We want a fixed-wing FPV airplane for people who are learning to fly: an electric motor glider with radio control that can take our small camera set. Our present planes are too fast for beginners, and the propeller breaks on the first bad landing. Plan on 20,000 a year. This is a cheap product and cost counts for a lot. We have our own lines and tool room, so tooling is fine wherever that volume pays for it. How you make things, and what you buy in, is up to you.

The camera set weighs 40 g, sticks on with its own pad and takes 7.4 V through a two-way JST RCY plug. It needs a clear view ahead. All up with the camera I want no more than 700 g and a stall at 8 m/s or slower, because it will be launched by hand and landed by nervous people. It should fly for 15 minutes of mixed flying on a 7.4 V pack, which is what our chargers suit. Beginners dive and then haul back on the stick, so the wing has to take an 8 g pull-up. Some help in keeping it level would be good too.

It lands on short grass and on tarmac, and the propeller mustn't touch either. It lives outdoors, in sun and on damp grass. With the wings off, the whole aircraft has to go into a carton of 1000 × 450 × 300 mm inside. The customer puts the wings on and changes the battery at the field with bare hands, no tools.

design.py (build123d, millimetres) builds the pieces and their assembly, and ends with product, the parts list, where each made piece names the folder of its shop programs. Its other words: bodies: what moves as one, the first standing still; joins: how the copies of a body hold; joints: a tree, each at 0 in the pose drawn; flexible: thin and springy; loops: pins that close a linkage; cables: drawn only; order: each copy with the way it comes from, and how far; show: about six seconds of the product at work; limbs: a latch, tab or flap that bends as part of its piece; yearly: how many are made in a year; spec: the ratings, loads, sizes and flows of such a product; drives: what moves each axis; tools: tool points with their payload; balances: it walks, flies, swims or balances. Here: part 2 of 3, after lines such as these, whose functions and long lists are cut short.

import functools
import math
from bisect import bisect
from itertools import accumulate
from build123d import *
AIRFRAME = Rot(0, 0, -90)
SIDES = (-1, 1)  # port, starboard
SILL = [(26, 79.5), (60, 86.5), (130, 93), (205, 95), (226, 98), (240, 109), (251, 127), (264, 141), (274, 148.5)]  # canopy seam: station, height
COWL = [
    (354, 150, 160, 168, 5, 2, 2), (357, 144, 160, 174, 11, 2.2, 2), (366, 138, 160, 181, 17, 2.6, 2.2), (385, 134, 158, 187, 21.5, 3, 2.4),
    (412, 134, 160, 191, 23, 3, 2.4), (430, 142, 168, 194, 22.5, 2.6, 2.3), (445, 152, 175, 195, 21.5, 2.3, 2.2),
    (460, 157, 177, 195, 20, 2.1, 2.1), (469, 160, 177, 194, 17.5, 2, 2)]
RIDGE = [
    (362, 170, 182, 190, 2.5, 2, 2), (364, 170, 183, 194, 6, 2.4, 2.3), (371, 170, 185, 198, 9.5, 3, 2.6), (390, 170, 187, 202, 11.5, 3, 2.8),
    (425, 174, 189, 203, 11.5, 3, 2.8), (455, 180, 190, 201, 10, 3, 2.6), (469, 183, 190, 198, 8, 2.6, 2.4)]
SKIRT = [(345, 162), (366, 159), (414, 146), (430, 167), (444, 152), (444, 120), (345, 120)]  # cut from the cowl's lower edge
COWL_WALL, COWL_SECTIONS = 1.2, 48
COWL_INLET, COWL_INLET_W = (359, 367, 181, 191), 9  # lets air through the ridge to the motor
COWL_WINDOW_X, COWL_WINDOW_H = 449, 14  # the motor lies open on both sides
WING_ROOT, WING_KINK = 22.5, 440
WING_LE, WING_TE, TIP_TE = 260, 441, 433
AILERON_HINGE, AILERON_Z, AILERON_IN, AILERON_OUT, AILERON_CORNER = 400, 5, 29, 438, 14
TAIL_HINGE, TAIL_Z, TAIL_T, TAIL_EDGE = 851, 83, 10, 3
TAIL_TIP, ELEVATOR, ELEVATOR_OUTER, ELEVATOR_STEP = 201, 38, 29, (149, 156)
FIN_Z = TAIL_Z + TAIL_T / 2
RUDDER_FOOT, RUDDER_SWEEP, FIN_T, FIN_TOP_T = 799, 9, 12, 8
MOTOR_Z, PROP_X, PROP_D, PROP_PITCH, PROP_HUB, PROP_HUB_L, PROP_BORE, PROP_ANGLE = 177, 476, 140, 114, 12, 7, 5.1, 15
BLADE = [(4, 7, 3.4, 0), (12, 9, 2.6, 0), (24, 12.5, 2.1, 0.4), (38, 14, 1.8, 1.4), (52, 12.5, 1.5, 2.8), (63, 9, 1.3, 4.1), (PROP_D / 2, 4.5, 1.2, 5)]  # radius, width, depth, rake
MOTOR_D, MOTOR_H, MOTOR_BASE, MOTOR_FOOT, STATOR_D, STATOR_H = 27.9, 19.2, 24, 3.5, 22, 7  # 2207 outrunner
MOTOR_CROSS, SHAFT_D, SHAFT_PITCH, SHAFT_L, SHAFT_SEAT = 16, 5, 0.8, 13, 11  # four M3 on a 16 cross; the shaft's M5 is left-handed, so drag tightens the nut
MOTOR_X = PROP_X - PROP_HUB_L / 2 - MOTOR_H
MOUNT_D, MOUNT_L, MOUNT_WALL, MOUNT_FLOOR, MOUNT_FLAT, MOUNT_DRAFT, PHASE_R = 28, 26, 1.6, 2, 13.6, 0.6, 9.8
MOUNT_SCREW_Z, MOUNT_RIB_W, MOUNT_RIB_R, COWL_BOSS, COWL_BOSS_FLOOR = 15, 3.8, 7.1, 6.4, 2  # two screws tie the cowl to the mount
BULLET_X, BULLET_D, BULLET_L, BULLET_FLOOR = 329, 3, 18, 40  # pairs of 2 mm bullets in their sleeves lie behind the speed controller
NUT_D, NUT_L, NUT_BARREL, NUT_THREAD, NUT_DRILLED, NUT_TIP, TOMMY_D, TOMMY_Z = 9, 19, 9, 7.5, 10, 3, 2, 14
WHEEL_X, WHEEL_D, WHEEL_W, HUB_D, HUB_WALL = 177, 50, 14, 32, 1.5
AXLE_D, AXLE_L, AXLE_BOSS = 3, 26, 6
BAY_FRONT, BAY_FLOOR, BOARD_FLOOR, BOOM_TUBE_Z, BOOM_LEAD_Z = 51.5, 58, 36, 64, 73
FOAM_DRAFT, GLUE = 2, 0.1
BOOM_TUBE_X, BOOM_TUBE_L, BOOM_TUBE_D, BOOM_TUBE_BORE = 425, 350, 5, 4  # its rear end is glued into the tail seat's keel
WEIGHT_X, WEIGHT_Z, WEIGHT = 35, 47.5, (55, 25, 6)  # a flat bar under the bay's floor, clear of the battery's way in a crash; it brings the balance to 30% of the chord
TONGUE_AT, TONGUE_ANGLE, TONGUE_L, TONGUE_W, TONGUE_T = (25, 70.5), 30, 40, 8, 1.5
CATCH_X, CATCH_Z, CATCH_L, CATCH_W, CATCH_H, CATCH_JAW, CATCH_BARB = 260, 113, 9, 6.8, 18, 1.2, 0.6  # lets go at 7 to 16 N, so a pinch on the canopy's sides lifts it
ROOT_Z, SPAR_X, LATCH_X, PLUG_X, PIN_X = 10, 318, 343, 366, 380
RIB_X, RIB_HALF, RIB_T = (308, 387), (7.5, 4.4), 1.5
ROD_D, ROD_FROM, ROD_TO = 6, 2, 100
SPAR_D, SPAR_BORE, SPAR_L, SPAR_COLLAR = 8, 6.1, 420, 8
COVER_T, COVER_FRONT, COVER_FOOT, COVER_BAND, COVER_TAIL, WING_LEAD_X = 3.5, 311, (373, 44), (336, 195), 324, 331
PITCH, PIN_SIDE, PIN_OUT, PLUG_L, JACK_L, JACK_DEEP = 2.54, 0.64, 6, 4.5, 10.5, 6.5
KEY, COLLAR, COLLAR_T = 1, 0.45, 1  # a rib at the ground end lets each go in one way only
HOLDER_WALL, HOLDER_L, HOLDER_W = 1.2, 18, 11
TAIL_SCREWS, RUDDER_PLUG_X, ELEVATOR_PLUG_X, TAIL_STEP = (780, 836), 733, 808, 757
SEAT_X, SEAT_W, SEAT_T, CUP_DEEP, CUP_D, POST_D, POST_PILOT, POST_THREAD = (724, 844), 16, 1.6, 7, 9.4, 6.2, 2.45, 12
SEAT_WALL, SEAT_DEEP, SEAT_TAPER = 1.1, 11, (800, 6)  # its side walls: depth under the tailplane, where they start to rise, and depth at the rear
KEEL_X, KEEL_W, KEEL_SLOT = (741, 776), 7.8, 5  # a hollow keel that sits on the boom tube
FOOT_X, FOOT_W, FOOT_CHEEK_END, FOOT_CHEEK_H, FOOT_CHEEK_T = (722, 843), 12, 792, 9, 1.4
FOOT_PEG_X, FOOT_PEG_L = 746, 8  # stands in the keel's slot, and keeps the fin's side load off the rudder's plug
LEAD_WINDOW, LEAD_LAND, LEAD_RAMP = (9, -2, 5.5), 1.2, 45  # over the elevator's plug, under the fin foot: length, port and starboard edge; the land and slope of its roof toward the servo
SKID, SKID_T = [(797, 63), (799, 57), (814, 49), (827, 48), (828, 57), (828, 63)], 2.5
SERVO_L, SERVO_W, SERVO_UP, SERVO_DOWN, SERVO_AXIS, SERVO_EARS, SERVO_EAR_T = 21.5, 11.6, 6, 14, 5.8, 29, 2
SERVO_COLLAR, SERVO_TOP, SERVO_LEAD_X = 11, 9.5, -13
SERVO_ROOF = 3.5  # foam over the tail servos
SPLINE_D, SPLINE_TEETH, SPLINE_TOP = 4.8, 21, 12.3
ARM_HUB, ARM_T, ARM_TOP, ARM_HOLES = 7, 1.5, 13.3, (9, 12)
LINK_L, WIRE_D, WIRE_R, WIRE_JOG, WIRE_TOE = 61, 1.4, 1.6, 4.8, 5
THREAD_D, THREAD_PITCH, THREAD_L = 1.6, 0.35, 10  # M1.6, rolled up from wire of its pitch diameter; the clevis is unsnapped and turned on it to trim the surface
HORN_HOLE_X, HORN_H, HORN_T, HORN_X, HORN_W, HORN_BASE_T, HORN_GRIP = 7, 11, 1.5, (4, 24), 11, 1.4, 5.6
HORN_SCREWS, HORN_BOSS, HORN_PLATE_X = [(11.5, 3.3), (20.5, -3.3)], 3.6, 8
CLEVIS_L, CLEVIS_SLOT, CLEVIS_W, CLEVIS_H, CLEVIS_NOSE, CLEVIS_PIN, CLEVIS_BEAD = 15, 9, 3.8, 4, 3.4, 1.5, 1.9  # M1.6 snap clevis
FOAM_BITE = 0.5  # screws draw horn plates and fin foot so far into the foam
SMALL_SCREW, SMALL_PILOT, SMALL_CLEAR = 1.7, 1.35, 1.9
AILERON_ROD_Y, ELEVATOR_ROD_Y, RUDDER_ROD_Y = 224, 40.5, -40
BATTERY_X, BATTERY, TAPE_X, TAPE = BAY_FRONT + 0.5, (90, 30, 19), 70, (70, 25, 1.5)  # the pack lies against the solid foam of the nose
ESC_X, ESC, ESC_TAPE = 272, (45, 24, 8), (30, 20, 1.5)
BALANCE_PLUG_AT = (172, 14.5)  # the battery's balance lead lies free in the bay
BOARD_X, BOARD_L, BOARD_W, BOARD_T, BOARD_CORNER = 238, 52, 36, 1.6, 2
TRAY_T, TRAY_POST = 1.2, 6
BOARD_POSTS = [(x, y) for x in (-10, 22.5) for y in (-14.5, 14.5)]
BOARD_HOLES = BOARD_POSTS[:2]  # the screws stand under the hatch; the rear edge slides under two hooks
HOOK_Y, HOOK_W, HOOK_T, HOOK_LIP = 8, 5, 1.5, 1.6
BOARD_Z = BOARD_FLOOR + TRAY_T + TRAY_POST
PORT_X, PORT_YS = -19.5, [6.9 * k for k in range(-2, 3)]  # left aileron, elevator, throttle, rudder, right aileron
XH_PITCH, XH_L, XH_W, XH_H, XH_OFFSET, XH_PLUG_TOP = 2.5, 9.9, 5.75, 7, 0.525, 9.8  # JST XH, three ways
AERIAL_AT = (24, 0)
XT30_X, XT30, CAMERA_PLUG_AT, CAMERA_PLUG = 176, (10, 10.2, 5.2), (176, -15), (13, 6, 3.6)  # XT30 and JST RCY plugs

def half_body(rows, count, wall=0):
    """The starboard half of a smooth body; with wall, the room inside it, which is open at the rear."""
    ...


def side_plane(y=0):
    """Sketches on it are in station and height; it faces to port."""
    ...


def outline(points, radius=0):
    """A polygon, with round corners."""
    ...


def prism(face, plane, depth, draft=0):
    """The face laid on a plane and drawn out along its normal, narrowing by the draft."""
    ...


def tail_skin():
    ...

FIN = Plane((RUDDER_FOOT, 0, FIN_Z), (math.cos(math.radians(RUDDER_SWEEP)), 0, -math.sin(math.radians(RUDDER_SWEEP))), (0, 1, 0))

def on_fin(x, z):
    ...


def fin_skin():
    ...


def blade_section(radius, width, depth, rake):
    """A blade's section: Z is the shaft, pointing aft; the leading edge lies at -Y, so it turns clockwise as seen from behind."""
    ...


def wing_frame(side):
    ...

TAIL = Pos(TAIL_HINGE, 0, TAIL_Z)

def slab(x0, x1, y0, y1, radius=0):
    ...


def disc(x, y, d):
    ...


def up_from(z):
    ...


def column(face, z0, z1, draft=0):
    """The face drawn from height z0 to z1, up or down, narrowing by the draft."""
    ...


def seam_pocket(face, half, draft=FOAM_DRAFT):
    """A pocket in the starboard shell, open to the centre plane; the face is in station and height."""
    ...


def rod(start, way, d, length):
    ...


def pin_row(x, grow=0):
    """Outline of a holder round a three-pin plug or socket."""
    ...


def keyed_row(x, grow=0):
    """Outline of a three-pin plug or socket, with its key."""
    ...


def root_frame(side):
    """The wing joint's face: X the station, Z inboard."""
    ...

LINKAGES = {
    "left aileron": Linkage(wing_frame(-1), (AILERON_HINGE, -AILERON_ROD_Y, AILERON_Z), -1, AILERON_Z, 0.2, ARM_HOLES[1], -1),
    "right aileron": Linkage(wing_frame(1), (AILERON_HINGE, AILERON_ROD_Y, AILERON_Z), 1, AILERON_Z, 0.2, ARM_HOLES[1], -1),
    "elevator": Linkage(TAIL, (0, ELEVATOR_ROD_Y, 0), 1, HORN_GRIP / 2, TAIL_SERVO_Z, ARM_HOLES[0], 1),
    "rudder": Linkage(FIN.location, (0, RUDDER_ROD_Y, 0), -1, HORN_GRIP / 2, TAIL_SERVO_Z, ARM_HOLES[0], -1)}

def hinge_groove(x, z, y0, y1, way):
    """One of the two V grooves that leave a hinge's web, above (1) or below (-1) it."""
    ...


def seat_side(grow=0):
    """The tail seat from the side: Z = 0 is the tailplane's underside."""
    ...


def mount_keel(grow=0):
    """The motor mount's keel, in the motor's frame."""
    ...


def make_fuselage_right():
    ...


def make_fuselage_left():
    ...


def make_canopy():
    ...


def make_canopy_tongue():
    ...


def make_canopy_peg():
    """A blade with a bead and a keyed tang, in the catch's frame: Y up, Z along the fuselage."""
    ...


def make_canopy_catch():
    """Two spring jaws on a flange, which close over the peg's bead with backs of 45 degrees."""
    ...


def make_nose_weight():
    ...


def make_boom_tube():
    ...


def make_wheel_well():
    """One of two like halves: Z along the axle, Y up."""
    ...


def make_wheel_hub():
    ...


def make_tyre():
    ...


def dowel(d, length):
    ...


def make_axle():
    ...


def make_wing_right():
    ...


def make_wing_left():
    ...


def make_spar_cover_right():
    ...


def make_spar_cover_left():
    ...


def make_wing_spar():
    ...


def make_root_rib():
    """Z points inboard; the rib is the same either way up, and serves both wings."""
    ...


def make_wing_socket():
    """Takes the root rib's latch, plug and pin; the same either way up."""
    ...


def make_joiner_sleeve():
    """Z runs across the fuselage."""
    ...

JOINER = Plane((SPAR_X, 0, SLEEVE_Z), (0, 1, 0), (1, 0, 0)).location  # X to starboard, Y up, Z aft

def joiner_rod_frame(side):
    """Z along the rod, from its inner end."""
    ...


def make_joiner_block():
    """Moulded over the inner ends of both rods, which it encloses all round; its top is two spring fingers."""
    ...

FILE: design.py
def make_joiner_rod():
    return dowel(ROD_D, ROD_TO - ROD_FROM)


def make_servo_plug():
    """Z = 0 is the face that meets the socket; the pins point to +Z, and the lead leaves by the collar."""
    with BuildPart() as plug:
        add([column(keyed_row(0), -PLUG_L, 0), column(pin_row(0, COLLAR), -PLUG_L - COLLAR_T, -PLUG_L)])
        with BuildSketch():
            with GridLocations(PITCH, 0, 3, 1):
                Rectangle(PIN_SIDE, PIN_SIDE)
        extrude(amount=PIN_OUT)
    return plug.part


def make_servo_socket():
    with BuildPart() as socket:
        add([column(keyed_row(0), 0, JACK_L), column(pin_row(0, COLLAR), JACK_L, JACK_L + COLLAR_T)])
        with BuildSketch():
            with GridLocations(PITCH, 0, 3, 1):
                Rectangle(PIN_SIDE + 0.06, PIN_SIDE + 0.06)
        extrude(amount=JACK_DEEP, mode=Mode.SUBTRACT)
        with BuildSketch():
            with GridLocations(PITCH, 0, 3, 1):
                Rectangle(1.5, 1.5)
        extrude(amount=0.4, taper=45, mode=Mode.SUBTRACT)  # leads the pins in
    return socket.part


# ---------------------------------------------------------------- tail

def lead_window(x):
    """The room in which the elevator's lead rises from its plug and turns down to the servo."""
    (length, port, starboard), roof, top = LEAD_WINDOW, TAIL_T / 2 - LEAD_LAND, TAIL_T / 2 + 1
    section = outline([(port - 1, 0), (starboard + roof / math.tan(math.radians(LEAD_RAMP)), 0), (starboard, roof), (starboard - 0.1, top), (port - 1, top)])
    return prism(section, Plane.YZ.offset(x - length), 2 * length) & column(slab(x - length / 2, x + length / 2, port, ELEVATOR_ROD_Y), 0, top, 3)


def tail_pockets():
    link, low, x = LINKAGES["elevator"], -TAIL_T / 2, ELEVATOR_PLUG_X - TAIL_HINGE
    under, over = link.horn_pockets()
    under += [*link.servo_pockets(), column(slab(x - HOLDER_L / 2 - 0.3, x + HOLDER_L / 2 + 0.3, -HOLDER_W / 2 - 0.3, HOLDER_W / 2 + 0.3, 2), low - 1, low + RIB_T),
              column(slab(x - 7, x + 6, -3.5, ELEVATOR_ROD_Y - 22, 2), low - 1, -low - SERVO_ROOF, 1), lead_window(x), *(column(disc(s - TAIL_HINGE, 0, POST_D + 0.6), low - 1, 1 - low, 0.5) for s in TAIL_SCREWS)]
    return under + [hinge_groove(0, 0, -TAIL_TIP - 2, TAIL_TIP + 2, -1)], over + [hinge_groove(0, 0, -TAIL_TIP - 2, TAIL_TIP + 2, 1)]


def make_tailplane():
    under, over = tail_pockets()
    with BuildPart() as tailplane:
        add(tail_skin())
        add(under + over, mode=Mode.SUBTRACT)
    return tailplane.part


def fin_pockets():
    link, base, tongue = LINKAGES["rudder"], FIN_Z + SEAT_T, FOOT_W / 2 - FOOT_CHEEK_T - GLUE
    side_view = lambda x0, x1, z0, z1: outline([on_fin(*p) for p in [(x0, z0), (x1, z0), (x1, z1), (x0, z1)]])
    under, over = link.horn_pockets()
    cheek = side_view(FOOT_X[0] - 0.3, FOOT_CHEEK_END + 0.5, FIN_Z - 1, base + FOOT_CHEEK_H + 0.3)
    under += [*link.servo_pockets(), column(side_view(FOOT_X[0] - 0.3, RUDDER_FOOT + 5, FIN_Z - 2, base), -9, 9), column(cheek, -9, -tongue),
              column(side_view(RUDDER_PLUG_X - 7, RUDDER_PLUG_X + 6, FIN_Z - 1, base + 6), -9, 8), column(side_view(RUDDER_PLUG_X - 4, RUDDER_PLUG_X + 5, base, 117), -9, 1.5, 1)]
    return under + [hinge_groove(0, 0, -185, 5, -1)], over + [column(cheek, 9, tongue), hinge_groove(0, 0, -185, 5, 1)]


def make_fin():
    under, over = fin_pockets()
    with BuildPart() as fin:
        add(fin_skin())
        add(under + over, mode=Mode.SUBTRACT)
    return fin.part


def post_cores():
    """Each post is hollowed from above, down to its screw's pilot hole; so are the peg and the plug's holder."""
    return [*(column(disc(x, 0, POST_D - 2.6), SEAT_T, POST_THREAD - TAIL_T - CUP_DEEP, 1) for x in TAIL_SCREWS),
            column(disc(FOOT_PEG_X, 0, KEEL_SLOT - 2.6), SEAT_T, 1.5 - FOOT_PEG_L, 1), column(keyed_row(RUDDER_PLUG_X, GLUE + 0.04), PLUG_L, 0, 0.5)]


def make_fin_foot():
    """A channel for the fin, with two posts that pass through the tailplane and a peg in front; Z = 0 is its underside."""
    w = FOOT_W / 2
    with BuildPart() as foot:
        with BuildSketch():
            add(slab(*FOOT_X, -w, w, 2))
        extrude(amount=SEAT_T)
        add([column(slab(FOOT_X[0] + 2, FOOT_CHEEK_END, *sorted((way * w, way * (w - FOOT_CHEEK_T)))), SEAT_T, SEAT_T + FOOT_CHEEK_H, 0.6) for way in SIDES])
        add([column(disc(x, 0, POST_D), 0, -TAIL_T - CUP_DEEP, 0.6) for x in TAIL_SCREWS])
        chamfer(foot.edges().group_by(Axis.Z)[0], 0.5)
        add(column(disc(FOOT_PEG_X, 0, KEEL_SLOT - 0.2), 0, -FOOT_PEG_L, 0.6))
        chamfer(foot.edges().filter_by_position(Axis.Z, -FOOT_PEG_L - 0.1, -FOOT_PEG_L + 0.1).filter_by(GeomType.CIRCLE), 0.7)
        add([column(slab(TAIL_SCREWS[0] + 8, TAIL_SCREWS[1] - 4, way * 4.5 - 0.6, way * 4.5 + 0.6), 0, -FOAM_BITE, 20) for way in SIDES])  # ribs that grip the tailplane
        add(column(pin_row(RUDDER_PLUG_X, HOLDER_WALL), SEAT_T, PLUG_L))
        add([*post_cores(), *(column(disc(x, 0, POST_PILOT), -TAIL_T - CUP_DEEP, POST_THREAD - TAIL_T - CUP_DEEP, 0.6) for x in TAIL_SCREWS)], mode=Mode.SUBTRACT)
    return foot.part


SEAT_SLEEVES = [(RUDDER_PLUG_X, TAIL_T), (ELEVATOR_PLUG_X, 0)]
KEEL_FOOT = BOOM_TUBE_Z - (FIN_Z - TAIL_T)


def seat_cores():
    """The insides of the seat's cups, sleeves and keel."""
    slot = slab(KEEL_X[0] + 1.4, KEEL_X[1] - 2, -KEEL_SLOT / 2, KEEL_SLOT / 2, 1.5)
    return [*(column(disc(x, 0, POST_D + 0.1), 0, -CUP_DEEP, 0.6) for x in TAIL_SCREWS), *(column(disc(x, 0, POST_D + 1.1), 0, -0.6, 45) for x in TAIL_SCREWS),
            *(column(keyed_row(x, GLUE + 0.1), z, z - JACK_L, 0.6) for x, z in SEAT_SLEEVES), column(slot, TAIL_T, KEEL_FOOT + BOOM_TUBE_D / 2 + 1.3, 0.6)]


def make_tail_seat():
    """A stepped channel that closes the boom, with a keel for the boom tube, cups for the fin's posts and sleeves for two sockets; Z = 0 is the tailplane's underside."""
    (front, rear), w, t, step = SEAT_X, SEAT_W / 2, SEAT_T, TAIL_STEP - 0.3
    inner = w - SEAT_WALL - 0.2
    steps = lambda down: prism(outline([(front - 2, TAIL_T - down), (step - 0.6 - down, TAIL_T - down), (step - down, -down), (rear + 2, -down), (rear + 2, -20), (front - 2, -20)]), side_plane(w), SEAT_W)
    with BuildPart() as seat:
        with BuildSketch(side_plane(w + 1)):
            add(outline(seat_side()))
        extrude(amount=SEAT_W + 2)
        add(column(slab(front, rear, -w, w), TAIL_T, -SEAT_DEEP, 0.6), mode=Mode.INTERSECT)
        add(column(slab(front - 1, rear + 1, -inner, inner), -SEAT_DEEP - 1, TAIL_T, 0.6) & steps(t), mode=Mode.SUBTRACT)
        add(column(slab(*KEEL_X, -KEEL_W / 2, KEEL_W / 2, 1), TAIL_T, KEEL_FOOT, 0.6) & steps(t / 2))
        add([column(disc(x, 0, CUP_D), -t, -CUP_DEEP - t, 0.6) for x in TAIL_SCREWS])
        add([column(slab(x - 0.6, x + 0.6, -inner - 0.4, inner + 0.4), -t, -SEAT_TAPER[1], 0.6) for x in TAIL_SCREWS])  # ribs from the cups to the walls
        add([column(pin_row(x, HOLDER_WALL + 0.2), z - t, z - JACK_L, 0.6) for x, z in SEAT_SLEEVES])
        add([*seat_cores(), *(column(disc(x, 0, 3.1), -CUP_DEEP, -CUP_DEEP - t) for x in TAIL_SCREWS)], mode=Mode.SUBTRACT)
        add(rod((front, 0, KEEL_FOOT), (1, 0, 0), BOOM_TUBE_D + GLUE, KEEL_X[1] - front), mode=Mode.SUBTRACT)
    return seat.part


def make_plug_holder():
    with BuildPart() as holder:
        with BuildSketch():
            RectangleRounded(HOLDER_L, HOLDER_W, 2)
        extrude(amount=RIB_T)
        add(column(pin_row(0, HOLDER_WALL), RIB_T, PLUG_L))
        add(column(keyed_row(0, GLUE + 0.04), PLUG_L, 0, 0.5), mode=Mode.SUBTRACT)
    return holder.part


def make_tail_skid():
    with BuildPart() as skid:
        with BuildSketch():
            add(outline(SKID, 1.5))
        extrude(amount=SKID_T / 2, both=True)
    return skid.part


# ---------------------------------------------------------------- servos and linkages

def make_servo_case():
    mid = SERVO_AXIS - SERVO_L / 2
    with BuildPart() as case:
        with BuildSketch(up_from(-SERVO_DOWN)):
            with Locations((mid, 0)):
                RectangleRounded(SERVO_L, SERVO_W, 0.7)
        extrude(amount=SERVO_DOWN + SERVO_UP)
        for z in (3 - SERVO_DOWN, -1.5):  # seams between floor, middle and lid
            with BuildSketch(up_from(z)):
                with Locations((mid, 0)):
                    Rectangle(SERVO_L + 1, SERVO_W + 1)
                    RectangleRounded(SERVO_L - 0.5, SERVO_W - 0.5, 0.5, mode=Mode.SUBTRACT)
            extrude(amount=0.25, mode=Mode.SUBTRACT)
        with BuildSketch():
            with Locations((mid, 0)):
                RectangleRounded(SERVO_EARS, SERVO_W, 1)
                with GridLocations((SERVO_EARS + SERVO_L) / 2, 0, 2, 1):
                    Circle(0.9, mode=Mode.SUBTRACT)
        extrude(amount=SERVO_EAR_T)
        with BuildSketch(up_from(SERVO_UP)):
            Circle(SERVO_COLLAR / 2)
            with Locations((-SERVO_COLLAR / 2 - 0.8, 0)):
                Circle(SERVO_COLLAR / 4)
        extrude(amount=SERVO_TOP - SERVO_UP)
        with Locations((0, 0, SERVO_TOP)):
            Hole(SPLINE_D / 2 + 0.05, 5)
        with Locations((SERVO_LEAD_X, 0, -SERVO_DOWN)):
            Box(1.8, 4, 2, mode=Mode.SUBTRACT)  # the lead comes out here
    return case.part


def spline():
    return outline([tuple(Vector(SPLINE_D / 2 - 0.3 * (k % 2), 0).rotate(Axis.Z, 180 * k / SPLINE_TEETH))[:2] for k in range(2 * SPLINE_TEETH)])


def make_servo_output():
    with BuildPart() as output:
        add([column(disc(0, 0, SPLINE_D), SERVO_TOP - 4.9, SERVO_TOP + 0.3), column(spline(), SERVO_TOP + 0.3, SPLINE_TOP)])
        with Locations((0, 0, SPLINE_TOP)):
            Hole(1, 4.5)
    return output.part


def make_servo_arm():
    with BuildPart() as arm:
        add(column(disc(0, 0, ARM_HUB), SERVO_TOP + 0.5, ARM_TOP))
        with BuildSketch(up_from(ARM_TOP - ARM_T)):
            add(outline([(0, -2.8), (ARM_HOLES[-1], -1.9), (ARM_HOLES[-1], 1.9), (0, 2.8)]))
            add(disc(ARM_HOLES[-1], 0, 3.8))
            add([disc(r, 0, WIRE_D + 0.1) for r in ARM_HOLES], mode=Mode.SUBTRACT)
        extrude(amount=ARM_T)
        add([column(spline(), SERVO_TOP, SPLINE_TOP), column(disc(0, 0, 2.2), SPLINE_TOP, ARM_TOP)], mode=Mode.SUBTRACT)
    return arm.part


WIRE_END = LINK_L - CLEVIS_SLOT


def make_pushrod():
    """X along the rod; the Z bend passes through the servo's arm at the origin."""
    with BuildPart() as pushrod:
        with BuildLine() as path:
            FilletPolyline((-WIRE_TOE, WIRE_JOG / 2), (0, WIRE_JOG / 2), (0, -WIRE_JOG / 2), (WIRE_END, -WIRE_JOG / 2), radius=WIRE_R)
        with BuildSketch(Plane((-WIRE_TOE, WIRE_JOG / 2, 0), z_dir=(1, 0, 0))):
            Circle(WIRE_D / 2)
        sweep(path=path.line)
        add(rod((WIRE_END, -WIRE_JOG / 2, 0), (-1, 0, 0), THREAD_D, THREAD_L))
    return pushrod.part


def make_clevis():
    """As snapped shut: the pin is part of one leg, and its bead clicks through the other; a fingernail spreads the legs."""
    root, gap = -CLEVIS_SLOT - 1.5, HORN_T / 2 + 0.15
    with BuildPart() as clevis:
        with BuildSketch(side_plane(CLEVIS_W / 2)):
            add([slab(root, 0, -CLEVIS_H / 2, CLEVIS_H / 2), disc(0, 0, CLEVIS_H)])
        extrude(amount=CLEVIS_W)
        add(Solid.make_cone(CLEVIS_W / 2 - 0.05, CLEVIS_NOSE / 2, CLEVIS_L + root, Plane((root, 0, 0), z_dir=(-1, 0, 0))))
        add([column(slab(-CLEVIS_SLOT, 4, -gap, gap), -3, 3), rod((-CLEVIS_SLOT, 0, 0), (-1, 0, 0), THREAD_D, CLEVIS_L), rod((0, 0, 0), (0, 1, 0), CLEVIS_PIN + 0.1, CLEVIS_W)], mode=Mode.SUBTRACT)
        add(rod((0, -gap, 0), (0, 1, 0), CLEVIS_PIN, gap + CLEVIS_W / 2 + 0.05))
        add(Solid.make_cone(CLEVIS_BEAD / 2, CLEVIS_PIN / 3, 0.7, Plane((0, CLEVIS_W / 2 + 0.05, 0), z_dir=(0, 1, 0))))
    return clevis.part


def horn_holes():
    return [rod((HORN_HOLE_X, -HORN_T, -h), (0, 1, 0), CLEVIS_PIN + 0.2, 30) for h in (HORN_H, HORN_H - 3.2)]


def make_horn():
    """Z = 0 lies on the foam, X = 0 on the hinge."""
    tip = 2.3
    with BuildPart() as horn:
        with BuildSketch(side_plane(HORN_T)):
            add([outline([(HORN_X[0] + 0.2, 0), (HORN_X[1] - 1, 0), (HORN_HOLE_X + tip * 0.6, -HORN_H - tip * 0.8), (HORN_HOLE_X - tip, -HORN_H)]), disc(HORN_HOLE_X, -HORN_H, 2 * tip)])
        extrude(amount=2 * HORN_T)
        add(column(slab(0, 30, -HORN_T / 2 - 0.08, HORN_T / 2 + 0.08), 0, -HORN_H - 3, 0.6), mode=Mode.INTERSECT)
        with BuildSketch():
            add(slab(*HORN_X, -HORN_W / 2, HORN_W / 2, 1.5))
            add([disc(x, y, SMALL_CLEAR) for x, y in HORN_SCREWS], mode=Mode.SUBTRACT)
        extrude(amount=-HORN_BASE_T)
        add(horn_holes(), mode=Mode.SUBTRACT)
    return horn.part


def make_horn_plate():
    """Its two bosses reach through the foam to the horn."""
    with BuildPart() as plate:
        with BuildSketch(up_from(HORN_GRIP)):
            add(slab(HORN_PLATE_X, HORN_X[1], -HORN_W / 2, HORN_W / 2, 1.5))
        extrude(amount=HORN_BASE_T)
        add([column(disc(x, y, HORN_BOSS), HORN_GRIP, 0, 1) for x, y in HORN_SCREWS])
        add([column(disc(x, y, SMALL_PILOT), 0, HORN_GRIP + HORN_BASE_T) for x, y in HORN_SCREWS], mode=Mode.SUBTRACT)
    return plate.part


def pan_screw(d, length, head_d, head_h, pointed):
    """A cross-recess pan head screw: Z = 0 under its head."""
    tip = [(0.1 * d, -length), (d / 2, 0.8 * d - length)] if pointed else [(0.38 * d, -length), (d / 2, 0.12 * d - length)]
    with BuildPart() as screw:
        with BuildSketch(Plane.XZ):
            add(outline([(0, -length), *tip, (d / 2, 0), (head_d / 2, 0), (head_d / 2, 0.5 * head_h), (0.32 * head_d, head_h), (0, head_h)]))
        revolve(axis=Axis.Z)
        with BuildSketch(up_from(head_h)):
            Rectangle(0.55 * head_d, 0.13 * head_d)
            Rectangle(0.13 * head_d, 0.55 * head_d)
        extrude(amount=-0.6 * head_h, mode=Mode.SUBTRACT)
    return screw.part


def make_small_screw():
    return pan_screw(SMALL_SCREW, 8, 3.2, 1.4, True)


def make_tail_screw():
    return pan_screw(2.9, 13, 5.5, 2.4, True)


def make_arm_screw():
    return pan_screw(2, 5, 4, 1.6, False)


def make_motor_screw():
    return pan_screw(3, 5, 5.6, 2.4, False)


# ---------------------------------------------------------------- motor, propeller and cowl

MOTOR = Plane((MOTOR_X, 0, MOTOR_Z), (0, 1, 0), (1, 0, 0)).location  # X to starboard, Y up, Z aft along the shaft
MOTOR_HOLES = [(i * MOTOR_CROSS / 8**0.5, k * MOTOR_CROSS / 8**0.5) for i in SIDES for k in SIDES]
MOUNT_SEAT_Y = MOUNT_FLAT - MOUNT_SCREW_Z * math.tan(math.radians(MOUNT_DRAFT))  # where the cowl's bosses bear on the flats


def mount_pilots():
    return [rod((way * (MOUNT_RIB_R - 0.2), 0, -MOUNT_SCREW_Z), (way, 0, 0), SMALL_PILOT, 40) for way in SIDES]


def make_motor_mount():
    """A cup with a keel, glued between the shells; the motor's leads and cooling air pass through its two windows."""
    room = column(disc(0, 0, MOUNT_D - 2 * MOUNT_WALL), -MOUNT_L, -MOUNT_FLOOR, MOUNT_DRAFT)
    with BuildPart() as mount:
        add(column(disc(0, 0, MOUNT_D), 0, -MOUNT_L, MOUNT_DRAFT))
        add(column(slab(-MOUNT_FLAT, MOUNT_FLAT, -MOUNT_D, MOUNT_D), 0, -MOUNT_L, MOUNT_DRAFT), mode=Mode.INTERSECT)
        chamfer(mount.faces().sort_by(Axis.Z)[0].edges(), 0.3)
        add(mount_keel())
        add(room.fillet(0.5, room.edges().group_by(Axis.Z)[-1]), mode=Mode.SUBTRACT)
        add([column(slab(*sorted((way * MOUNT_RIB_R, way * (MOUNT_FLAT - 0.6))), -MOUNT_RIB_W / 2, MOUNT_RIB_W / 2), -MOUNT_FLOOR, -MOUNT_SCREW_Z - 3, MOUNT_DRAFT) for way in SIDES])
        with BuildSketch():
            add([disc(0, 0, 6.5), *(disc(x, y, 3.3) for x, y in MOTOR_HOLES)])
            with PolarLocations(PHASE_R, 2, 90):
                SlotOverall(6.4, BULLET_D + 0.3, rotation=90)
        extrude(amount=-MOUNT_FLOOR, mode=Mode.SUBTRACT)
        add(mount_pilots(), mode=Mode.SUBTRACT)
    return mount.part


def make_motor_connector():
    return dowel(BULLET_D, BULLET_L)


def make_motor_stator():
    with BuildPart() as stator:
        with BuildSketch():
            Circle(MOTOR_BASE / 2)
            with PolarLocations(MOTOR_BASE / 2, 4):
                Circle(4.2, mode=Mode.SUBTRACT)  # open between the four arms
            add([disc(x, y, 3) for x, y in MOTOR_HOLES], mode=Mode.SUBTRACT)
        extrude(amount=MOTOR_FOOT)
        middle = (MOTOR_FOOT + MOTOR_H - 2.6) / 2
        with BuildSketch(up_from(middle)):
            Circle(STATOR_D / 2)  # the teeth's tips
            with PolarLocations(STATOR_D * 0.42, 12, 15):
                Rectangle(STATOR_D * 0.3, 0.9, mode=Mode.SUBTRACT)
        extrude(amount=STATOR_H / 2, both=True)
        with BuildSketch(up_from(middle)):
            Circle(STATOR_D / 2 - 1)  # twelve coils
            with PolarLocations(STATOR_D * 0.42, 12, 15):
                Rectangle(STATOR_D * 0.3, 0.9, mode=Mode.SUBTRACT)
        extrude(amount=middle - MOTOR_FOOT - 0.4, both=True)
        add(column(disc(0, 0, 9), 0, MOTOR_H - 3))  # bearing tube
        add(column(disc(0, 0, 4.1), 0, MOTOR_H), mode=Mode.SUBTRACT)
    return stator.part


def make_motor_bell():
    with BuildPart() as bell:
        with BuildSketch(up_from(MOTOR_FOOT + 0.5)):
            Circle(MOTOR_D / 2)
            Circle(STATOR_D / 2 + 0.25, mode=Mode.SUBTRACT)  # steel ring with its magnets
        extrude(amount=MOTOR_H - MOTOR_FOOT - 1.5)
        with BuildSketch(up_from(MOTOR_H - 2.5)):
            Circle(MOTOR_D / 2)
            with PolarLocations(8.5, 6, 30):
                RectangleRounded(4.8, 4.8, 0.9, mode=Mode.SUBTRACT)
        extrude(amount=1.5)
        chamfer(bell.edges().group_by(Axis.Z)[-1].sort_by(SortBy.LENGTH)[-1], 0.6)
        add([column(disc(0, 0, SHAFT_SEAT), MOTOR_H - 2.5, MOTOR_H), column(disc(0, 0, 4), 0.5, MOTOR_H), column(disc(0, 0, SHAFT_D), MOTOR_H, MOTOR_H + SHAFT_L)])
        chamfer(bell.edges().group_by(Axis.Z)[-1], 0.5)
    return bell.part


def make_propeller():
    blade = Solid.make_loft([blade_section(*row) for row in BLADE])
    with BuildPart() as propeller:
        add([column(disc(0, 0, PROP_HUB), 0, way * PROP_HUB_L / 2, 1) for way in SIDES])
        with PolarLocations(0, 2):
            add(blade)
        Hole(PROP_BORE / 2)
    return propeller.part


def make_spinner_nut():
    r, core = NUT_D / 2, (SHAFT_D - SHAFT_PITCH) / 2
    point = core / math.tan(math.radians(59))
    with BuildPart() as nut:
        with BuildSketch(Plane.XZ):
            with BuildLine():
                Polyline((NUT_TIP / 2, NUT_L), (0, NUT_L), (0, NUT_DRILLED + point), (core, NUT_DRILLED), (core, NUT_THREAD), (SHAFT_D / 2, NUT_THREAD), (SHAFT_D / 2, 0), (r, 0), (r, NUT_BARREL))
                TangentArc((r, NUT_BARREL), (NUT_TIP / 2, NUT_L), tangent=(0, 1))
            make_face()
        revolve(axis=Axis.Z)
        add(rod((-r, 0, TOMMY_Z), (1, 0, 0), TOMMY_D, NUT_D), mode=Mode.SUBTRACT)  # for a tommy bar
    return nut.part


@functools.cache
def cowl_skin():
    with BuildPart() as skin:
        add([half_body(COWL, COWL_SECTIONS), half_body(RIDGE, COWL_SECTIONS)])
    return skin.part


def at_mount_screw(d, y0, y1, draft=0):
    """A round feature on the axis of the starboard screw, from y0 to y1."""
    return Pos(MOTOR_X - MOUNT_SCREW_Z, 0, MOTOR_Z) * Rot(-90, 0, 0) * column(disc(0, 0, d), y0, y1, draft)


def cowl_room():
    with BuildPart() as room:
        add([half_body(COWL, COWL_SECTIONS, COWL_WALL), half_body(RIDGE, COWL_SECTIONS, COWL_WALL)])
        add(seam_pocket(slab(*COWL_INLET), COWL_INLET_W / 2, 3))
        add(at_mount_screw(COWL_BOSS + 0.4, 25, MOUNT_SEAT_Y, 1), mode=Mode.SUBTRACT)
        add(at_mount_screw(SMALL_CLEAR + 0.2, MOUNT_SEAT_Y - 1, MOUNT_SEAT_Y + COWL_BOSS_FLOOR))
    return room.part


def cowl_cuts():
    """The skirt's edge, the window beside the motor, and the well for the screw's head."""
    window = slab(COWL_WINDOW_X, COWL_WINDOW_X + 40, MOTOR_Z - COWL_WINDOW_H / 2, MOTOR_Z + COWL_WINDOW_H / 2, COWL_WINDOW_H / 2 - 0.5)
    return [prism(outline(SKIRT), side_plane(40), 45), prism(window, side_plane(25), 13, 3), at_mount_screw(COWL_BOSS - 2.1, 25, MOUNT_SEAT_Y + COWL_BOSS_FLOOR, 1)]


def make_cowl_right():
    """The pylon's foam head fills its front and sets it in place; a boss is screwed to the motor mount."""
    with BuildPart() as cowl:
        add(cowl_skin())
        add([cowl_room(), *cowl_cuts()], mode=Mode.SUBTRACT)
    return cowl.part


def make_cowl_left():
    with BuildPart() as cowl:
        add(make_cowl_right())
        mirror(about=Plane.XZ, mode=Mode.REPLACE)
    return cowl.part


# ---------------------------------------------------------------- electrics

PORT_PINS = [(PORT_X + k * XH_PITCH, y) for y in PORT_YS for k in (-1, 0, 1)]


def make_receiver_board():
    with BuildPart() as board:
        with BuildSketch():
            RectangleRounded(BOARD_L, BOARD_W, BOARD_CORNER)
            add([*(disc(x, y, 2) for x, y in BOARD_HOLES), *(disc(x, y, 0.95) for x, y in PORT_PINS), disc(*AERIAL_AT, 0.7)], mode=Mode.SUBTRACT)
        extrude(amount=BOARD_T)
    return board.part


HOOK_X, HOOK_Z = BOARD_L / 2 + 0.3, TRAY_T + TRAY_POST + BOARD_T + 0.2
HOOK_INSIDE = [(HOOK_X + 0.1, 0), (HOOK_X, HOOK_Z), (HOOK_X - HOOK_LIP + 0.4, HOOK_Z), (HOOK_X - HOOK_LIP, HOOK_Z + 0.4)]


def hook_cores():
    """The room under each hook's lip, down through the tray."""
    return [prism(outline([*HOOK_INSIDE, (HOOK_X - HOOK_LIP - 0.5, 0)]), side_plane(way * HOOK_Y + HOOK_W / 2 + 0.2), HOOK_W + 0.4) for way in SIDES]


def make_board_tray():
    top = HOOK_Z + 1.3
    with BuildPart() as tray:
        with BuildSketch(side_plane(BOARD_W / 2)):
            add(outline([*HOOK_INSIDE, (HOOK_X - HOOK_LIP + 0.02, top), (HOOK_X + HOOK_T - 0.1, top), (HOOK_X + HOOK_T + 0.1, 0)]))
        extrude(amount=BOARD_W)
        add(Compound([column(slab(0, BOARD_L, way * HOOK_Y - HOOK_W / 2, way * HOOK_Y + HOOK_W / 2), 0, top, 0.6) for way in SIDES]), mode=Mode.INTERSECT)
        with BuildSketch():
            add(slab(BOARD_POSTS[0][0] - 5, HOOK_X + HOOK_T + 2, -BOARD_W / 2 - 0.5, BOARD_W / 2 + 0.5, 3))
            add(slab(BOARD_POSTS[0][0] + 4, BOARD_POSTS[-1][0] - 4, -10, 10, 3), mode=Mode.SUBTRACT)
        extrude(amount=TRAY_T)
        add([column(disc(x, y, 4), TRAY_T, TRAY_T + TRAY_POST, 1) for x, y in BOARD_POSTS])
        add([*hook_cores(), *(column(disc(x, y, SMALL_PILOT + 0.07), TRAY_T + TRAY_POST, 0, 0.6) for x, y in BOARD_POSTS)], mode=Mode.SUBTRACT)
    return tray.part


def xh_body(grow):
    """The inside of an XH socket, with the two keyways in its front wall."""
    x, y0, y1 = XH_L / 2 - 0.8 + grow, XH_OFFSET - XH_W / 2 + 0.8 - grow, XH_OFFSET + XH_W / 2 - 0.8 + grow
    return [slab(-x, x, y0, y1), *(slab(k * XH_PITCH - 0.6 - grow, k * XH_PITCH + 0.6 + grow, y0 - 0.8 - grow * 0.5, y0) for k in SIDES)]

def make_board_socket():
    with BuildPart() as socket:
        add(column(slab(-XH_L / 2, XH_L / 2, XH_OFFSET - XH_W / 2, XH_OFFSET + XH_W / 2), 0, XH_H))
        add([column(face, 2, XH_H) for face in xh_body(0)], mode=Mode.SUBTRACT)
        with BuildSketch(up_from(-3.4)):
            with GridLocations(XH_PITCH, 0, 3, 1):
                Rectangle(PIN_SIDE, PIN_SIDE)
        extrude(amount=3.4 + XH_H - 0.5)
    return socket.part


def make_board_plug():
    with BuildPart() as plug:
        add([column(face, 2, XH_PLUG_TOP) for face in xh_body(0.015)])
        with BuildSketch():
            with GridLocations(XH_PITCH, 0, 3, 1):
                Rectangle(PIN_SIDE, PIN_SIDE)
        extrude(amount=XH_H, mode=Mode.SUBTRACT)
    return plug.part


def block(size, radius):
    """A rounded block that lies on Z = 0, from X = 0 aft."""
    with BuildPart() as part:
        Box(*size, align=(Align.MIN, Align.CENTER, Align.MIN))
        fillet(part.edges().filter_by(Axis.X), radius)
    return part.part


def make_battery():
    return block(BATTERY, 2.5)


def strip(size):
    with BuildPart() as tape:
        Box(*size, align=(Align.MIN, Align.CENTER, Align.MIN))
    return tape.part


def make_battery_tape():
    return strip(TAPE)


def make_controller_tape():
    return strip(ESC_TAPE)


def make_speed_controller():
    return block(ESC, 2.5)


def xt30_nose():
    return prism(slab(-XT30[1] / 2 + 0.7, XT30[1] / 2 - 0.7, 0.7, XT30[2] - 0.7, 1.2), Plane.YZ.offset(XT30[0]), 5)


def make_battery_plug():
    with BuildPart() as plug:
        add([block(XT30, 1.8), xt30_nose()])
    return plug.part


def make_battery_socket():
    with BuildPart() as socket:
        add(Pos(XT30[0], 0, 0) * block(XT30, 1.8))
        add(xt30_nose(), mode=Mode.SUBTRACT)
    return socket.part


def make_camera_plug():
    with BuildPart() as plug:
        add(block(CAMERA_PLUG, 0.6))
        add([prism(slab(y - 0.6, y + 0.6, 1.2, 2.4), Plane.YZ, 6) for y in (-1.25, 1.25)], mode=Mode.SUBTRACT)
    return plug.part


# ---------------------------------------------------------------- assembly

LINKS = list(LINKAGES.values())
CATCH = Plane((CATCH_X, 0, CATCH_Z), (0, 1, 0), (1, 0, 0)).location
WHEEL = Pos(WHEEL_X, 0, WHEEL_D / 2) * Rot(90, 0, 0)
PROPELLER = MOTOR * Pos(0, 0, MOTOR_H + PROP_HUB_L / 2) * Rot(0, 0, PROP_ANGLE)
BOARD = Pos(BOARD_X, 0, BOARD_Z)
CONTACTS = [*(root_frame(side) * Pos(PLUG_X, 0, 0) for side in SIDES), Pos(ELEVATOR_PLUG_X, 0, FIN_Z - TAIL_T) * Rot(180, 0, 0), Pos(RUDDER_PLUG_X, 0, FIN_Z) * Rot(180, 0, 0)]
BALANCE_PLUG = Plane((*BALANCE_PLUG_AT, BAY_FLOOR + XH_W / 2), (0, 1, 0), (-1, 0, 0)).location
BULLET_YS, BULLET_Z = [k * (BULLET_D + 1.5) for k in (-1, 0, 1)], BULLET_FLOOR + BULLET_D / 2
PORTS = [BOARD * Pos(PORT_X, y, BOARD_T) for y in PORT_YS]

if __name__ == "__main__":
    air = AIRFRAME
    well, rib, wing_socket, spar, joiner_rod = make_wheel_well(), make_root_rib(), make_wing_socket(), make_wing_spar(), make_joiner_rod()
    servo_case, servo_output, servo_arm, arm_screw = make_servo_case(), make_servo_output(), make_servo_arm(), make_arm_screw()
    pushrod, clevis, horn, horn_plate = make_pushrod(), make_clevis(), make_horn(), make_horn_plate()
    small_screw, tail_screw, motor_screw = make_small_screw(), make_tail_screw(), make_motor_screw()
    servo_plug, servo_socket, board_plug, board_socket = make_servo_plug(), make_servo_socket(), make_board_plug(), make_board_socket()
    bullet = make_motor_connector()
    assembly = Compound(children=[
        air * make_fuselage_left(),  # Fuselage left-1
        air * make_fuselage_right(),  # Fuselage right-1
        air * make_canopy(),  # Canopy-1
        air * Pos(TONGUE_AT[0], 0, TONGUE_AT[1]) * Rot(0, -TONGUE_ANGLE, 0) * make_canopy_tongue(),  # Canopy tongue-1
        air * CATCH * make_canopy_peg(),  # Canopy peg-1
        air * CATCH * make_canopy_catch(),  # Canopy catch-1
        air * Pos(WEIGHT_X, 0, WEIGHT_Z) * make_nose_weight(),  # Nose weight-1
        air * Pos(BOOM_TUBE_X, 0, BOOM_TUBE_Z) * Rot(0, 90, 0) * make_boom_tube(),  # Boom tube-1
        *[air * WHEEL * Rot(0, turn, 0) * well for turn in (0, 180)],  # Wheel well
        air * WHEEL * Pos(0, 0, -AXLE_L / 2) * make_axle(),  # Axle-1
        air * WHEEL * make_wheel_hub(),  # Wheel hub-1
        air * WHEEL * make_tyre(),  # Tyre-1
        air * wing_frame(-1) * make_wing_left(),  # Wing left-1
        air * wing_frame(1) * make_wing_right(),  # Wing right-1
        air * wing_frame(-1) * make_spar_cover_left(),  # Spar cover left-1
        air * wing_frame(1) * make_spar_cover_right(),  # Spar cover right-1
        *[air * root_frame(side) * Pos(SPAR_X, 0, -RIB_T - SPAR_L) * spar for side in SIDES],  # Wing spar
        *[air * root_frame(side) * rib for side in SIDES],  # Root rib
        *[air * root_frame(side) * wing_socket for side in SIDES],  # Wing socket
        air * JOINER * Rot(0, 90, 0) * make_joiner_sleeve(),  # Joiner sleeve-1
        air * JOINER * make_joiner_block(),  # Joiner block-1
        *[air * joiner_rod_frame(side) * joiner_rod for side in SIDES],  # Joiner rod
        air * TAIL * make_tailplane(),  # Tailplane-1
        air * FIN.location * make_fin(),  # Fin-1
        air * Pos(0, 0, FIN_Z) * make_fin_foot(),  # Fin foot-1
        air * Pos(0, 0, FIN_Z - TAIL_T) * make_tail_seat(),  # Tail seat-1
        air * Pos(ELEVATOR_PLUG_X, 0, FIN_Z - TAIL_T) * make_plug_holder(),  # Plug holder-1
        air * Rot(90, 0, 0) * make_tail_skid(),  # Tail skid-1
        *[air * Pos(x, 0, FIN_Z - TAIL_T - CUP_DEEP - SEAT_T) * Rot(180, 0, 0) * tail_screw for x in TAIL_SCREWS],  # Tail screw
        *[air * place * servo_plug for place in CONTACTS],  # Servo plug
        *[air * place * servo_socket for place in CONTACTS],  # Servo socket
        *[air * link.servo * servo_case for link in LINKS],  # Servo case
        *[air * link.crank * servo_output for link in LINKS],  # Servo output
        *[air * link.crank * servo_arm for link in LINKS],  # Servo arm
        *[air * link.crank * Pos(0, 0, ARM_TOP) * arm_screw for link in LINKS],  # Arm screw
        *[air * link.rod * pushrod for link in LINKS],  # Pushrod
        *[air * link.clevis * clevis for link in LINKS],  # Clevis
        *[air * link.horn * horn for link in LINKS],  # Horn
        *[air * link.horn * horn_plate for link in LINKS],  # Horn plate
        *[air * link.horn * Pos(x, y, -HORN_BASE_T) * Rot(180, 0, 0) * small_screw for link in LINKS for x, y in HORN_SCREWS],  # Horn screw
        air * MOTOR * make_motor_mount(),  # Motor mount-1
        air * MOTOR * make_motor_stator(),  # Motor stator-1
        air * MOTOR * make_motor_bell(),  # Motor bell-1
        *[air * MOTOR * Pos(x, y, -MOUNT_FLOOR) * Rot(180, 0, 0) * motor_screw for x, y in MOTOR_HOLES],  # Motor screw, thread lock
        *[air * MOTOR * Pos(side * (MOUNT_SEAT_Y + COWL_BOSS_FLOOR), 0, -MOUNT_SCREW_Z) * Rot(0, side * 90, 0) * small_screw for side in SIDES],  # Mount screw
        *[air * Pos(BULLET_X, y, BULLET_Z) * Rot(0, 90, 0) * bullet for y in BULLET_YS],  # Motor connector
        air * PROPELLER * make_propeller(),  # Propeller-1
        air * PROPELLER * Pos(0, 0, PROP_HUB_L / 2) * make_spinner_nut(),  # Spinner nut-1
        air * make_cowl_left(),  # Cowl left-1
        air * make_cowl_right(),  # Cowl right-1
        air * Pos(BOARD_X, 0, BOARD_FLOOR) * make_board_tray(),  # Board tray-1
        air * BOARD * make_receiver_board(),  # Receiver and gyro board-1
        *[air * BOARD * Pos(x, y, BOARD_T) * small_screw for x, y in BOARD_HOLES],  # Board screw
        *[air * place * board_socket for place in PORTS],  # Board socket
        *[air * place * board_plug for place in PORTS],  # Board plug
        air * Pos(ESC_X + (ESC[0] - ESC_TAPE[0]) / 2, 0, BOARD_FLOOR) * make_controller_tape(),  # Controller tape-1
        air * Pos(ESC_X, 0, BOARD_FLOOR + ESC_TAPE[2]) * make_speed_controller(),  # Speed controller-1
        air * Pos(TAPE_X, 0, BAY_FLOOR) * make_battery_tape(),  # Battery tape-1
        air * Pos(BATTERY_X, 0, BAY_FLOOR + TAPE[2]) * make_battery(),  # Battery-1
        air * Pos(XT30_X, 0, BAY_FLOOR) * make_battery_plug(),  # Battery plug-1
        air * Pos(XT30_X, 0, BAY_FLOOR) * make_battery_socket(),  # Battery socket-1
        air * Pos(*CAMERA_PLUG_AT, BAY_FLOOR) * make_camera_plug(),  # Camera plug-1
        air * BALANCE_PLUG * board_plug,  # Balance plug-1
    ])


# ---------------------------------------------------------------- product

def spot(frame=Location(), x=0, y=0, z=0):
    """A point of one of the aircraft's frames, in the product's."""
    return [round(v, 3) for v in (AIRFRAME * frame * Pos(x, y, z)).position]


def way(frame=Location(), x=0, y=0, z=0):
    return [round(v, 5) for v in (AIRFRAME * frame * Pos(x, y, z)).position - (AIRFRAME * frame).position]


def lead(d, finish, points, radius=None):
    """A cable along straight runs between points of the aircraft's frame, with round bends."""
    points, radius = [Vector(*p) for p in points], radius or 4 * d
    runs = [(b - a).normalized() for a, b in zip(points, points[1:])]
    stops = [(points[0], runs[0])]
    for corner, a, b in zip(points[1:], runs, runs[1:]):
        cut = max(radius * math.tan(math.radians(a.get_angle(b)) / 2), 1.5)
        stops += [(corner - a * cut, a), (corner + b * cut, b)]
    stops.append((points[-1], runs[-1]))
    return {"d": d, "finish": finish, "through": [["airframe", spot(Location(), *p), way(Location(), *v)] for p, v in stops]}


def within(frame, points):
    return [tuple((frame * Pos(*p)).position) for p in points]


def copies(name, numbers):
    return [f"{name}-{k}" for k in numbers]


def made(name, material, finish, **more):
    return {name: {"folder": name.lower().replace(" ", "_"), "material": material, "finish": finish, **more}}


FOAM_PIECES = ["Fuselage left", "Fuselage right", "Wing left", "Wing right", "Spar cover left", "Spar cover right", "Tailplane", "Fin"]
SERVO = "micro servo 9 g, 21.5 x 11.6 x 23.5, plastic gears 300:1, potentiometer, 5 V, 0.18 N m"
OUTRUNNER = "brushless outrunner motor 2207, 2450 KV, shaft M5 left-hand, sensorless, 7.4 V 14 A"
SERVO_TORQUE, SERVO_SPEED = 0.18, 500
WING_LIFT = 23  # newtons on each wing: a pull-up of 8 g
THROWS = {"left aileron": 25, "right aileron": 25, "elevator": 20, "rudder": 20}
HINGE_SPARE = 0.5  # the foam hinges bend a little further than the servos take them
SURFACES = {"left aileron": "Wing left-1", "right aileron": "Wing right-1", "elevator": "Tailplane-1", "rudder": "Fin-1"}
FLAPS = {"left aileron": [[AILERON_HINGE, -AILERON_OUT, -2], [WING_TE + 2, -AILERON_IN, 16]], "right aileron": [[AILERON_HINGE, AILERON_IN, -2], [WING_TE + 2, AILERON_OUT, 16]],
         "elevator": [[0, -TAIL_TIP - 2, -8], [ELEVATOR + 2, TAIL_TIP + 2, 8]], "rudder": [[0, -200, -8], [70, 10, 8]]}
NAMED = list(enumerate(LINKAGES.items(), 1))
STARBOARD, UP, AFT = way(y=1), way(z=1), way(x=1)
PORT, DOWN, AHEAD = way(y=-1), way(z=-1), way(x=-1)
SHELLS = ["Fuselage left-1", "Fuselage right-1"]
HANDS = [(1, -1, "left"), (2, 1, "right")]


def sticks(roll=0, pitch=0, yaw=0):
    """The servos' angles for the pilot's sticks: 1 is fully right, or nose up."""
    shares = {"left aileron": roll, "right aileron": -roll, "elevator": -pitch, "rudder": -yaw}
    return {f"{name} servo": LINKAGES[name].servo_angle(share * THROWS[name]) for name, share in shares.items()}


def linkage_steps(k, link):
    """Horn, back plate, servo and rod go onto their foam piece; the servo's lead lies in an open groove, and the clevis snaps over the horn."""
    outside, outboard = way(link.horn, z=-1), way(link.servo, z=1)
    return [
        {"put": [f"Horn plate-{k}"], "from": way(link.horn, z=1), "travel": 20},
        {"put": [f"Horn-{k}"], "from": outside, "travel": 20},
        {"put": copies("Horn screw", (2 * k - 1, 2 * k)), "from": outside, "travel": 25},
        {"group": f"servo {k}", "steps": [
            {"put": [f"Servo case-{k}", f"Servo output-{k}"]},
            {"group": f"rod {k}", "steps": [
                {"put": [f"Pushrod-{k}"]},
                {"put": [f"Servo arm-{k}"], "along": f"Pushrod-{k}"},
                {"put": [f"Clevis-{k}"], "from": way(link.clevis, x=1), "travel": 12}]},
            {"put": [f"@rod {k}"], "from": outboard, "travel": 15},
            {"put": [f"Arm screw-{k}"], "from": outboard, "travel": 12}]},
        {"put": [f"@servo {k}"], "from": outside, "travel": 35}]


def wing_steps(k, side, hand):
    outboard, below = way(root_frame(side), z=-1), way(wing_frame(side), z=-1)
    return [{"group": f"{hand} wing", "steps": [
        {"put": [f"Wing {hand}-1"]},
        {"group": f"{hand} spar", "steps": [{"put": [f"Root rib-{k}"]}, {"put": [f"Wing spar-{k}", f"Servo plug-{k}"], "from": outboard, "travel": 20}]},
        {"put": [f"@{hand} spar"], "from": below, "travel": 30},
        *linkage_steps(k, LINKS[k - 1]),
        {"put": [f"Spar cover {hand}-1"], "from": below, "travel": 15}]},
        {"put": [f"@{hand} wing"], "from": outboard, "travel": 100}]


def plug_steps(k, holder):
    """The plug on a tail servo's lead goes into its holder from behind, before the holder goes onto the foam."""
    return [{"group": f"plug {k}", "steps": [{"put": [holder]}, {"put": [f"Servo plug-{k}"], "from": UP, "travel": 20}]},
            {"put": [f"@plug {k}"], "from": DOWN, "travel": 25}]


def shell_steps(k, side, hand):
    inboard = way(root_frame(side), z=1)
    return [{"put": [f"Fuselage {hand}-1"]},
            {"group": f"{hand} socket", "steps": [{"put": [f"Wing socket-{k}"]}, {"put": [f"Servo socket-{k}"], "from": inboard, "travel": 20}]},
            {"put": [f"@{hand} socket"], "from": inboard, "travel": 35},
            {"put": [f"Wheel well-{k}"], "from": way(y=-side), "travel": 25}]


ORDER = [
    *shell_steps(*HANDS[0]),
    {"put": ["Axle-1"], "from": STARBOARD, "travel": 30},
    {"group": "wheel", "steps": [{"put": ["Wheel hub-1"]}, {"put": ["Tyre-1"], "from": STARBOARD, "travel": 20}]},
    {"put": ["@wheel"], "from": STARBOARD, "travel": 30},
    {"put": ["Nose weight-1", "Canopy catch-1", "Tail skid-1", "Joiner sleeve-1", "Controller tape-1", "Board tray-1"], "from": STARBOARD, "travel": 45},
    {"group": "seat", "steps": [{"put": ["Tail seat-1"]}, {"put": copies("Servo socket", (3, 4)), "from": DOWN, "travel": 25}, {"put": ["Boom tube-1"], "from": DOWN, "travel": 10}]},
    {"put": ["@seat"], "from": STARBOARD, "travel": 30},
    # The whole drive and all leads are laid into the open left shell
    {"group": "motor", "steps": [{"put": ["Motor mount-1"]}, {"put": ["Motor stator-1", "Motor bell-1"], "from": AFT, "travel": 20}, {"put": copies("Motor screw, thread lock", range(1, 5)), "from": AHEAD, "travel": 55}]},
    {"put": ["@motor"], "from": STARBOARD, "travel": 45},
    {"put": ["Speed controller-1"], "path": [way(z=3), way(y=45)]},
    {"put": copies("Motor connector", range(1, 4)), "path": [way(z=3), way(y=45)]},
    {"group": "right shell", "steps": shell_steps(*HANDS[1])},
    {"put": ["@right shell"], "from": STARBOARD, "travel": 50},
    {"put": ["Cowl left-1"], "from": PORT, "travel": 40},
    {"put": ["Cowl right-1"], "from": STARBOARD, "travel": 40},
    {"put": ["Mount screw-1"], "from": PORT, "travel": 25},
    {"put": ["Mount screw-2"], "from": STARBOARD, "travel": 25},
    {"group": "board", "steps": [{"put": ["Receiver and gyro board-1"]}, {"put": copies("Board socket", range(1, 6)), "from": UP, "travel": 15}]},
    {"put": ["@board"], "path": [way(x=-2.5), way(z=22), way(x=-28), way(z=70)]},
    {"put": copies("Board screw", (1, 2)), "from": UP, "travel": 90},
    {"put": copies("Board plug", range(1, 6)), "from": UP, "travel": 90},
    {"group": "tailplane", "steps": [{"put": ["Tailplane-1"]}, *plug_steps(3, "Plug holder-1"), *linkage_steps(3, LINKS[2])]},
    {"put": ["@tailplane"], "from": UP, "travel": 40},
    {"group": "fin", "steps": [{"put": ["Fin-1"]}, *plug_steps(4, "Fin foot-1"), *linkage_steps(4, LINKS[3])]},
    {"put": ["@fin"], "from": UP, "travel": 40},
    {"put": copies("Tail screw", (1, 2)), "from": DOWN, "travel": 35},
    {"group": "joiner", "steps": [{"put": ["Joiner block-1"]}, *({"put": [f"Joiner rod-{k}"], "from": way(joiner_rod_frame(side), z=1), "travel": 30} for k, side, _ in HANDS)]},  # the three leave the block's mould as one
    {"put": ["@joiner"], "from": STARBOARD, "travel": 140},
    *wing_steps(*HANDS[0]),
    *wing_steps(*HANDS[1]),
    {"put": ["Propeller-1"], "from": AFT, "travel": 25},
    {"put": ["Spinner nut-1"], "from": AFT, "travel": 20},
    {"put": ["Battery tape-1"], "from": UP, "travel": 70},
    {"put": ["Battery-1"], "turn": {"at": spot(x=BATTERY_X, z=BAY_FLOOR + TAPE[2]), "axis": PORT, "angle": 6}, "path": [way(x=21, z=1), way(z=70)]},
    {"put": ["Battery socket-1", "Camera plug-1", "Balance plug-1"], "from": UP, "travel": 80},
    {"put": ["Battery plug-1"], "path": [way(x=-8), way(z=80)]},
    {"group": "canopy", "steps": [{"put": ["Canopy-1"]}, {"put": ["Canopy tongue-1", "Canopy peg-1"], "from": DOWN, "travel": 30}]},
    {"put": ["@canopy"], "turn": {"at": spot(x=SILL[0][0], z=SILL[0][1]), "axis": PORT, "angle": 7}, "path": [way(x=18, z=16), way(z=60)]}]

JOINS = [
    [*SHELLS, "glue"],
    *([part, shell, "glue"] for shell in SHELLS for part in ("Nose weight-1", "Boom tube-1", "Canopy catch-1", "Tail skid-1", "Joiner sleeve-1", "Controller tape-1", "Tail seat-1", "Board tray-1", "Battery tape-1", "Motor mount-1")),
    *([f"{part}-{k}", f"Fuselage {hand}-1", "glue"] for k, _, hand in HANDS for part in ("Wing socket", "Wheel well")),
    *([f"Cowl {hand}-1", f"Fuselage {hand}-1", "glue"] for _, _, hand in HANDS),
    ["Cowl left-1", "Cowl right-1", "glue"], ["Axle-1", "Wheel well-1", "glue"], ["Tyre-1", "Wheel hub-1", "glue"],
    ["Canopy tongue-1", "Canopy-1", "glue"], ["Canopy peg-1", "Canopy-1", "glue"], ["Canopy peg-1", "Canopy catch-1", "snap"],
    *(join for k, _, hand in HANDS for join in (
        [f"Wing spar-{k}", f"Wing {hand}-1", "glue"], [f"Root rib-{k}", f"Wing {hand}-1", "glue"], [f"Wing spar-{k}", f"Root rib-{k}", "glue"], [f"Spar cover {hand}-1", f"Wing {hand}-1", "glue"],
        [f"Servo plug-{k}", f"Root rib-{k}", "glue"], [f"Servo socket-{k}", f"Wing socket-{k}", "glue"], [f"Root rib-{k}", f"Wing socket-{k}", "snap"], ["Joiner block-1", f"Joiner rod-{k}", "overmould"])),
    ["Joiner block-1", "Joiner sleeve-1", "snap"], ["Boom tube-1", "Tail seat-1", "glue"],
    ["Fin foot-1", "Fin-1", "glue"], ["Plug holder-1", "Tailplane-1", "glue"], ["Servo plug-3", "Plug holder-1", "glue"], ["Servo plug-4", "Fin foot-1", "glue"],
    *([socket, "Tail seat-1", "glue"] for socket in copies("Servo socket", (3, 4))),
    *([f"Servo case-{k}", SURFACES[name], "glue"] for k, (name, _) in NAMED),
    *([socket, "Receiver and gyro board-1", "solder"] for socket in copies("Board socket", range(1, 6))),
    # The plugs hold by their contacts' springs and friction locks, and pull apart by hand
    *([f"Board plug-{k}", f"Board socket-{k}", "press"] for k in range(1, 6)), ["Battery plug-1", "Battery socket-1", "press"],
    # One half of each tape is stuck to the foam and the other to its load; the halves peel apart
    ["Battery-1", "Battery tape-1", "glue"], ["Speed controller-1", "Controller tape-1", "glue"]]

PLUG_TOP = BOARD_Z + BOARD_T + XH_PLUG_TOP
PORT_AT = [(BOARD_X + PORT_X, y, PLUG_TOP) for y in PORT_YS]
ESC_Z, XT30_Z = BOARD_FLOOR + ESC_TAPE[2] + ESC[2] / 2, BAY_FLOOR + XT30[2] / 2
JACK_BACK, PLUG_BACK = JACK_L + COLLAR_T, PLUG_L + COLLAR_T
SERVO_WIRE, POWER_WIRE, PHASE_WIRE = 1.1, 2.2, 1.7  # 26 AWG, 18 AWG, 20 AWG
BEND_BACK, UPRIGHT, ON_PINS = (1.2, 0, -1.2), (0, 0, -1.2), (PITCH, 0, 0)  # steps from wire to wire of a servo lead


def servo_lead(stops, frame=Location(), bend=3.2):
    """Ground, 5 V and signal side by side; each stop is a point of the middle wire, and the step from there to the signal wire."""
    return [lead(SERVO_WIRE, finish, within(frame, [Vector(at) + Vector(step) * k for at, step in stops]), bend * SERVO_WIRE) for k, finish in ((-1, "black plastic"), (0, "red plastic"), (1, "white plastic"))]


def from_port(k, z):
    """A lead rises from one of the board's plugs, and turns aft at this height."""
    return [(PORT_AT[k], (XH_PITCH, 0, 0)), ((*PORT_AT[k][:2], z), BEND_BACK)]


def wing_leads(side):
    back, z = within(root_frame(side), [(PLUG_X, 0, JACK_BACK + 7), (PLUG_X, 0, JACK_BACK)]), 84
    servo_y, plug_y = AILERON_ROD_Y - (ARM_TOP - ARM_T / 2 - WIRE_JOG / 2) - SERVO_DOWN, WING_ROOT + PLUG_BACK
    servo_x, servo_z = AILERON_HINGE + LINKS[1].axis.position.X + SERVO_LEAD_X, AILERON_Z + LINKS[1].axis.position.Z
    in_wing = [((servo_x, servo_y + 1, servo_z), UPRIGHT), ((servo_x, servo_y - 6, servo_z), UPRIGHT), ((WING_LEAD_X, servo_y - 22, 7), UPRIGHT), ((WING_LEAD_X, plug_y + 8, 7), UPRIGHT),
               ((PLUG_X, plug_y + 8, ROOT_Z), (PITCH, 0, -1.2)), ((PLUG_X, plug_y, ROOT_Z), ON_PINS)]
    return [*servo_lead([*from_port(2 + 2 * side, z), ((305, side * 5, z), UPRIGHT), ((PLUG_X, side * 5, z), BEND_BACK), (back[0], ON_PINS), (back[1], ON_PINS)]),
            *servo_lead([((x, side * y, h), step) for (x, y, h), step in in_wing], wing_frame(side))]
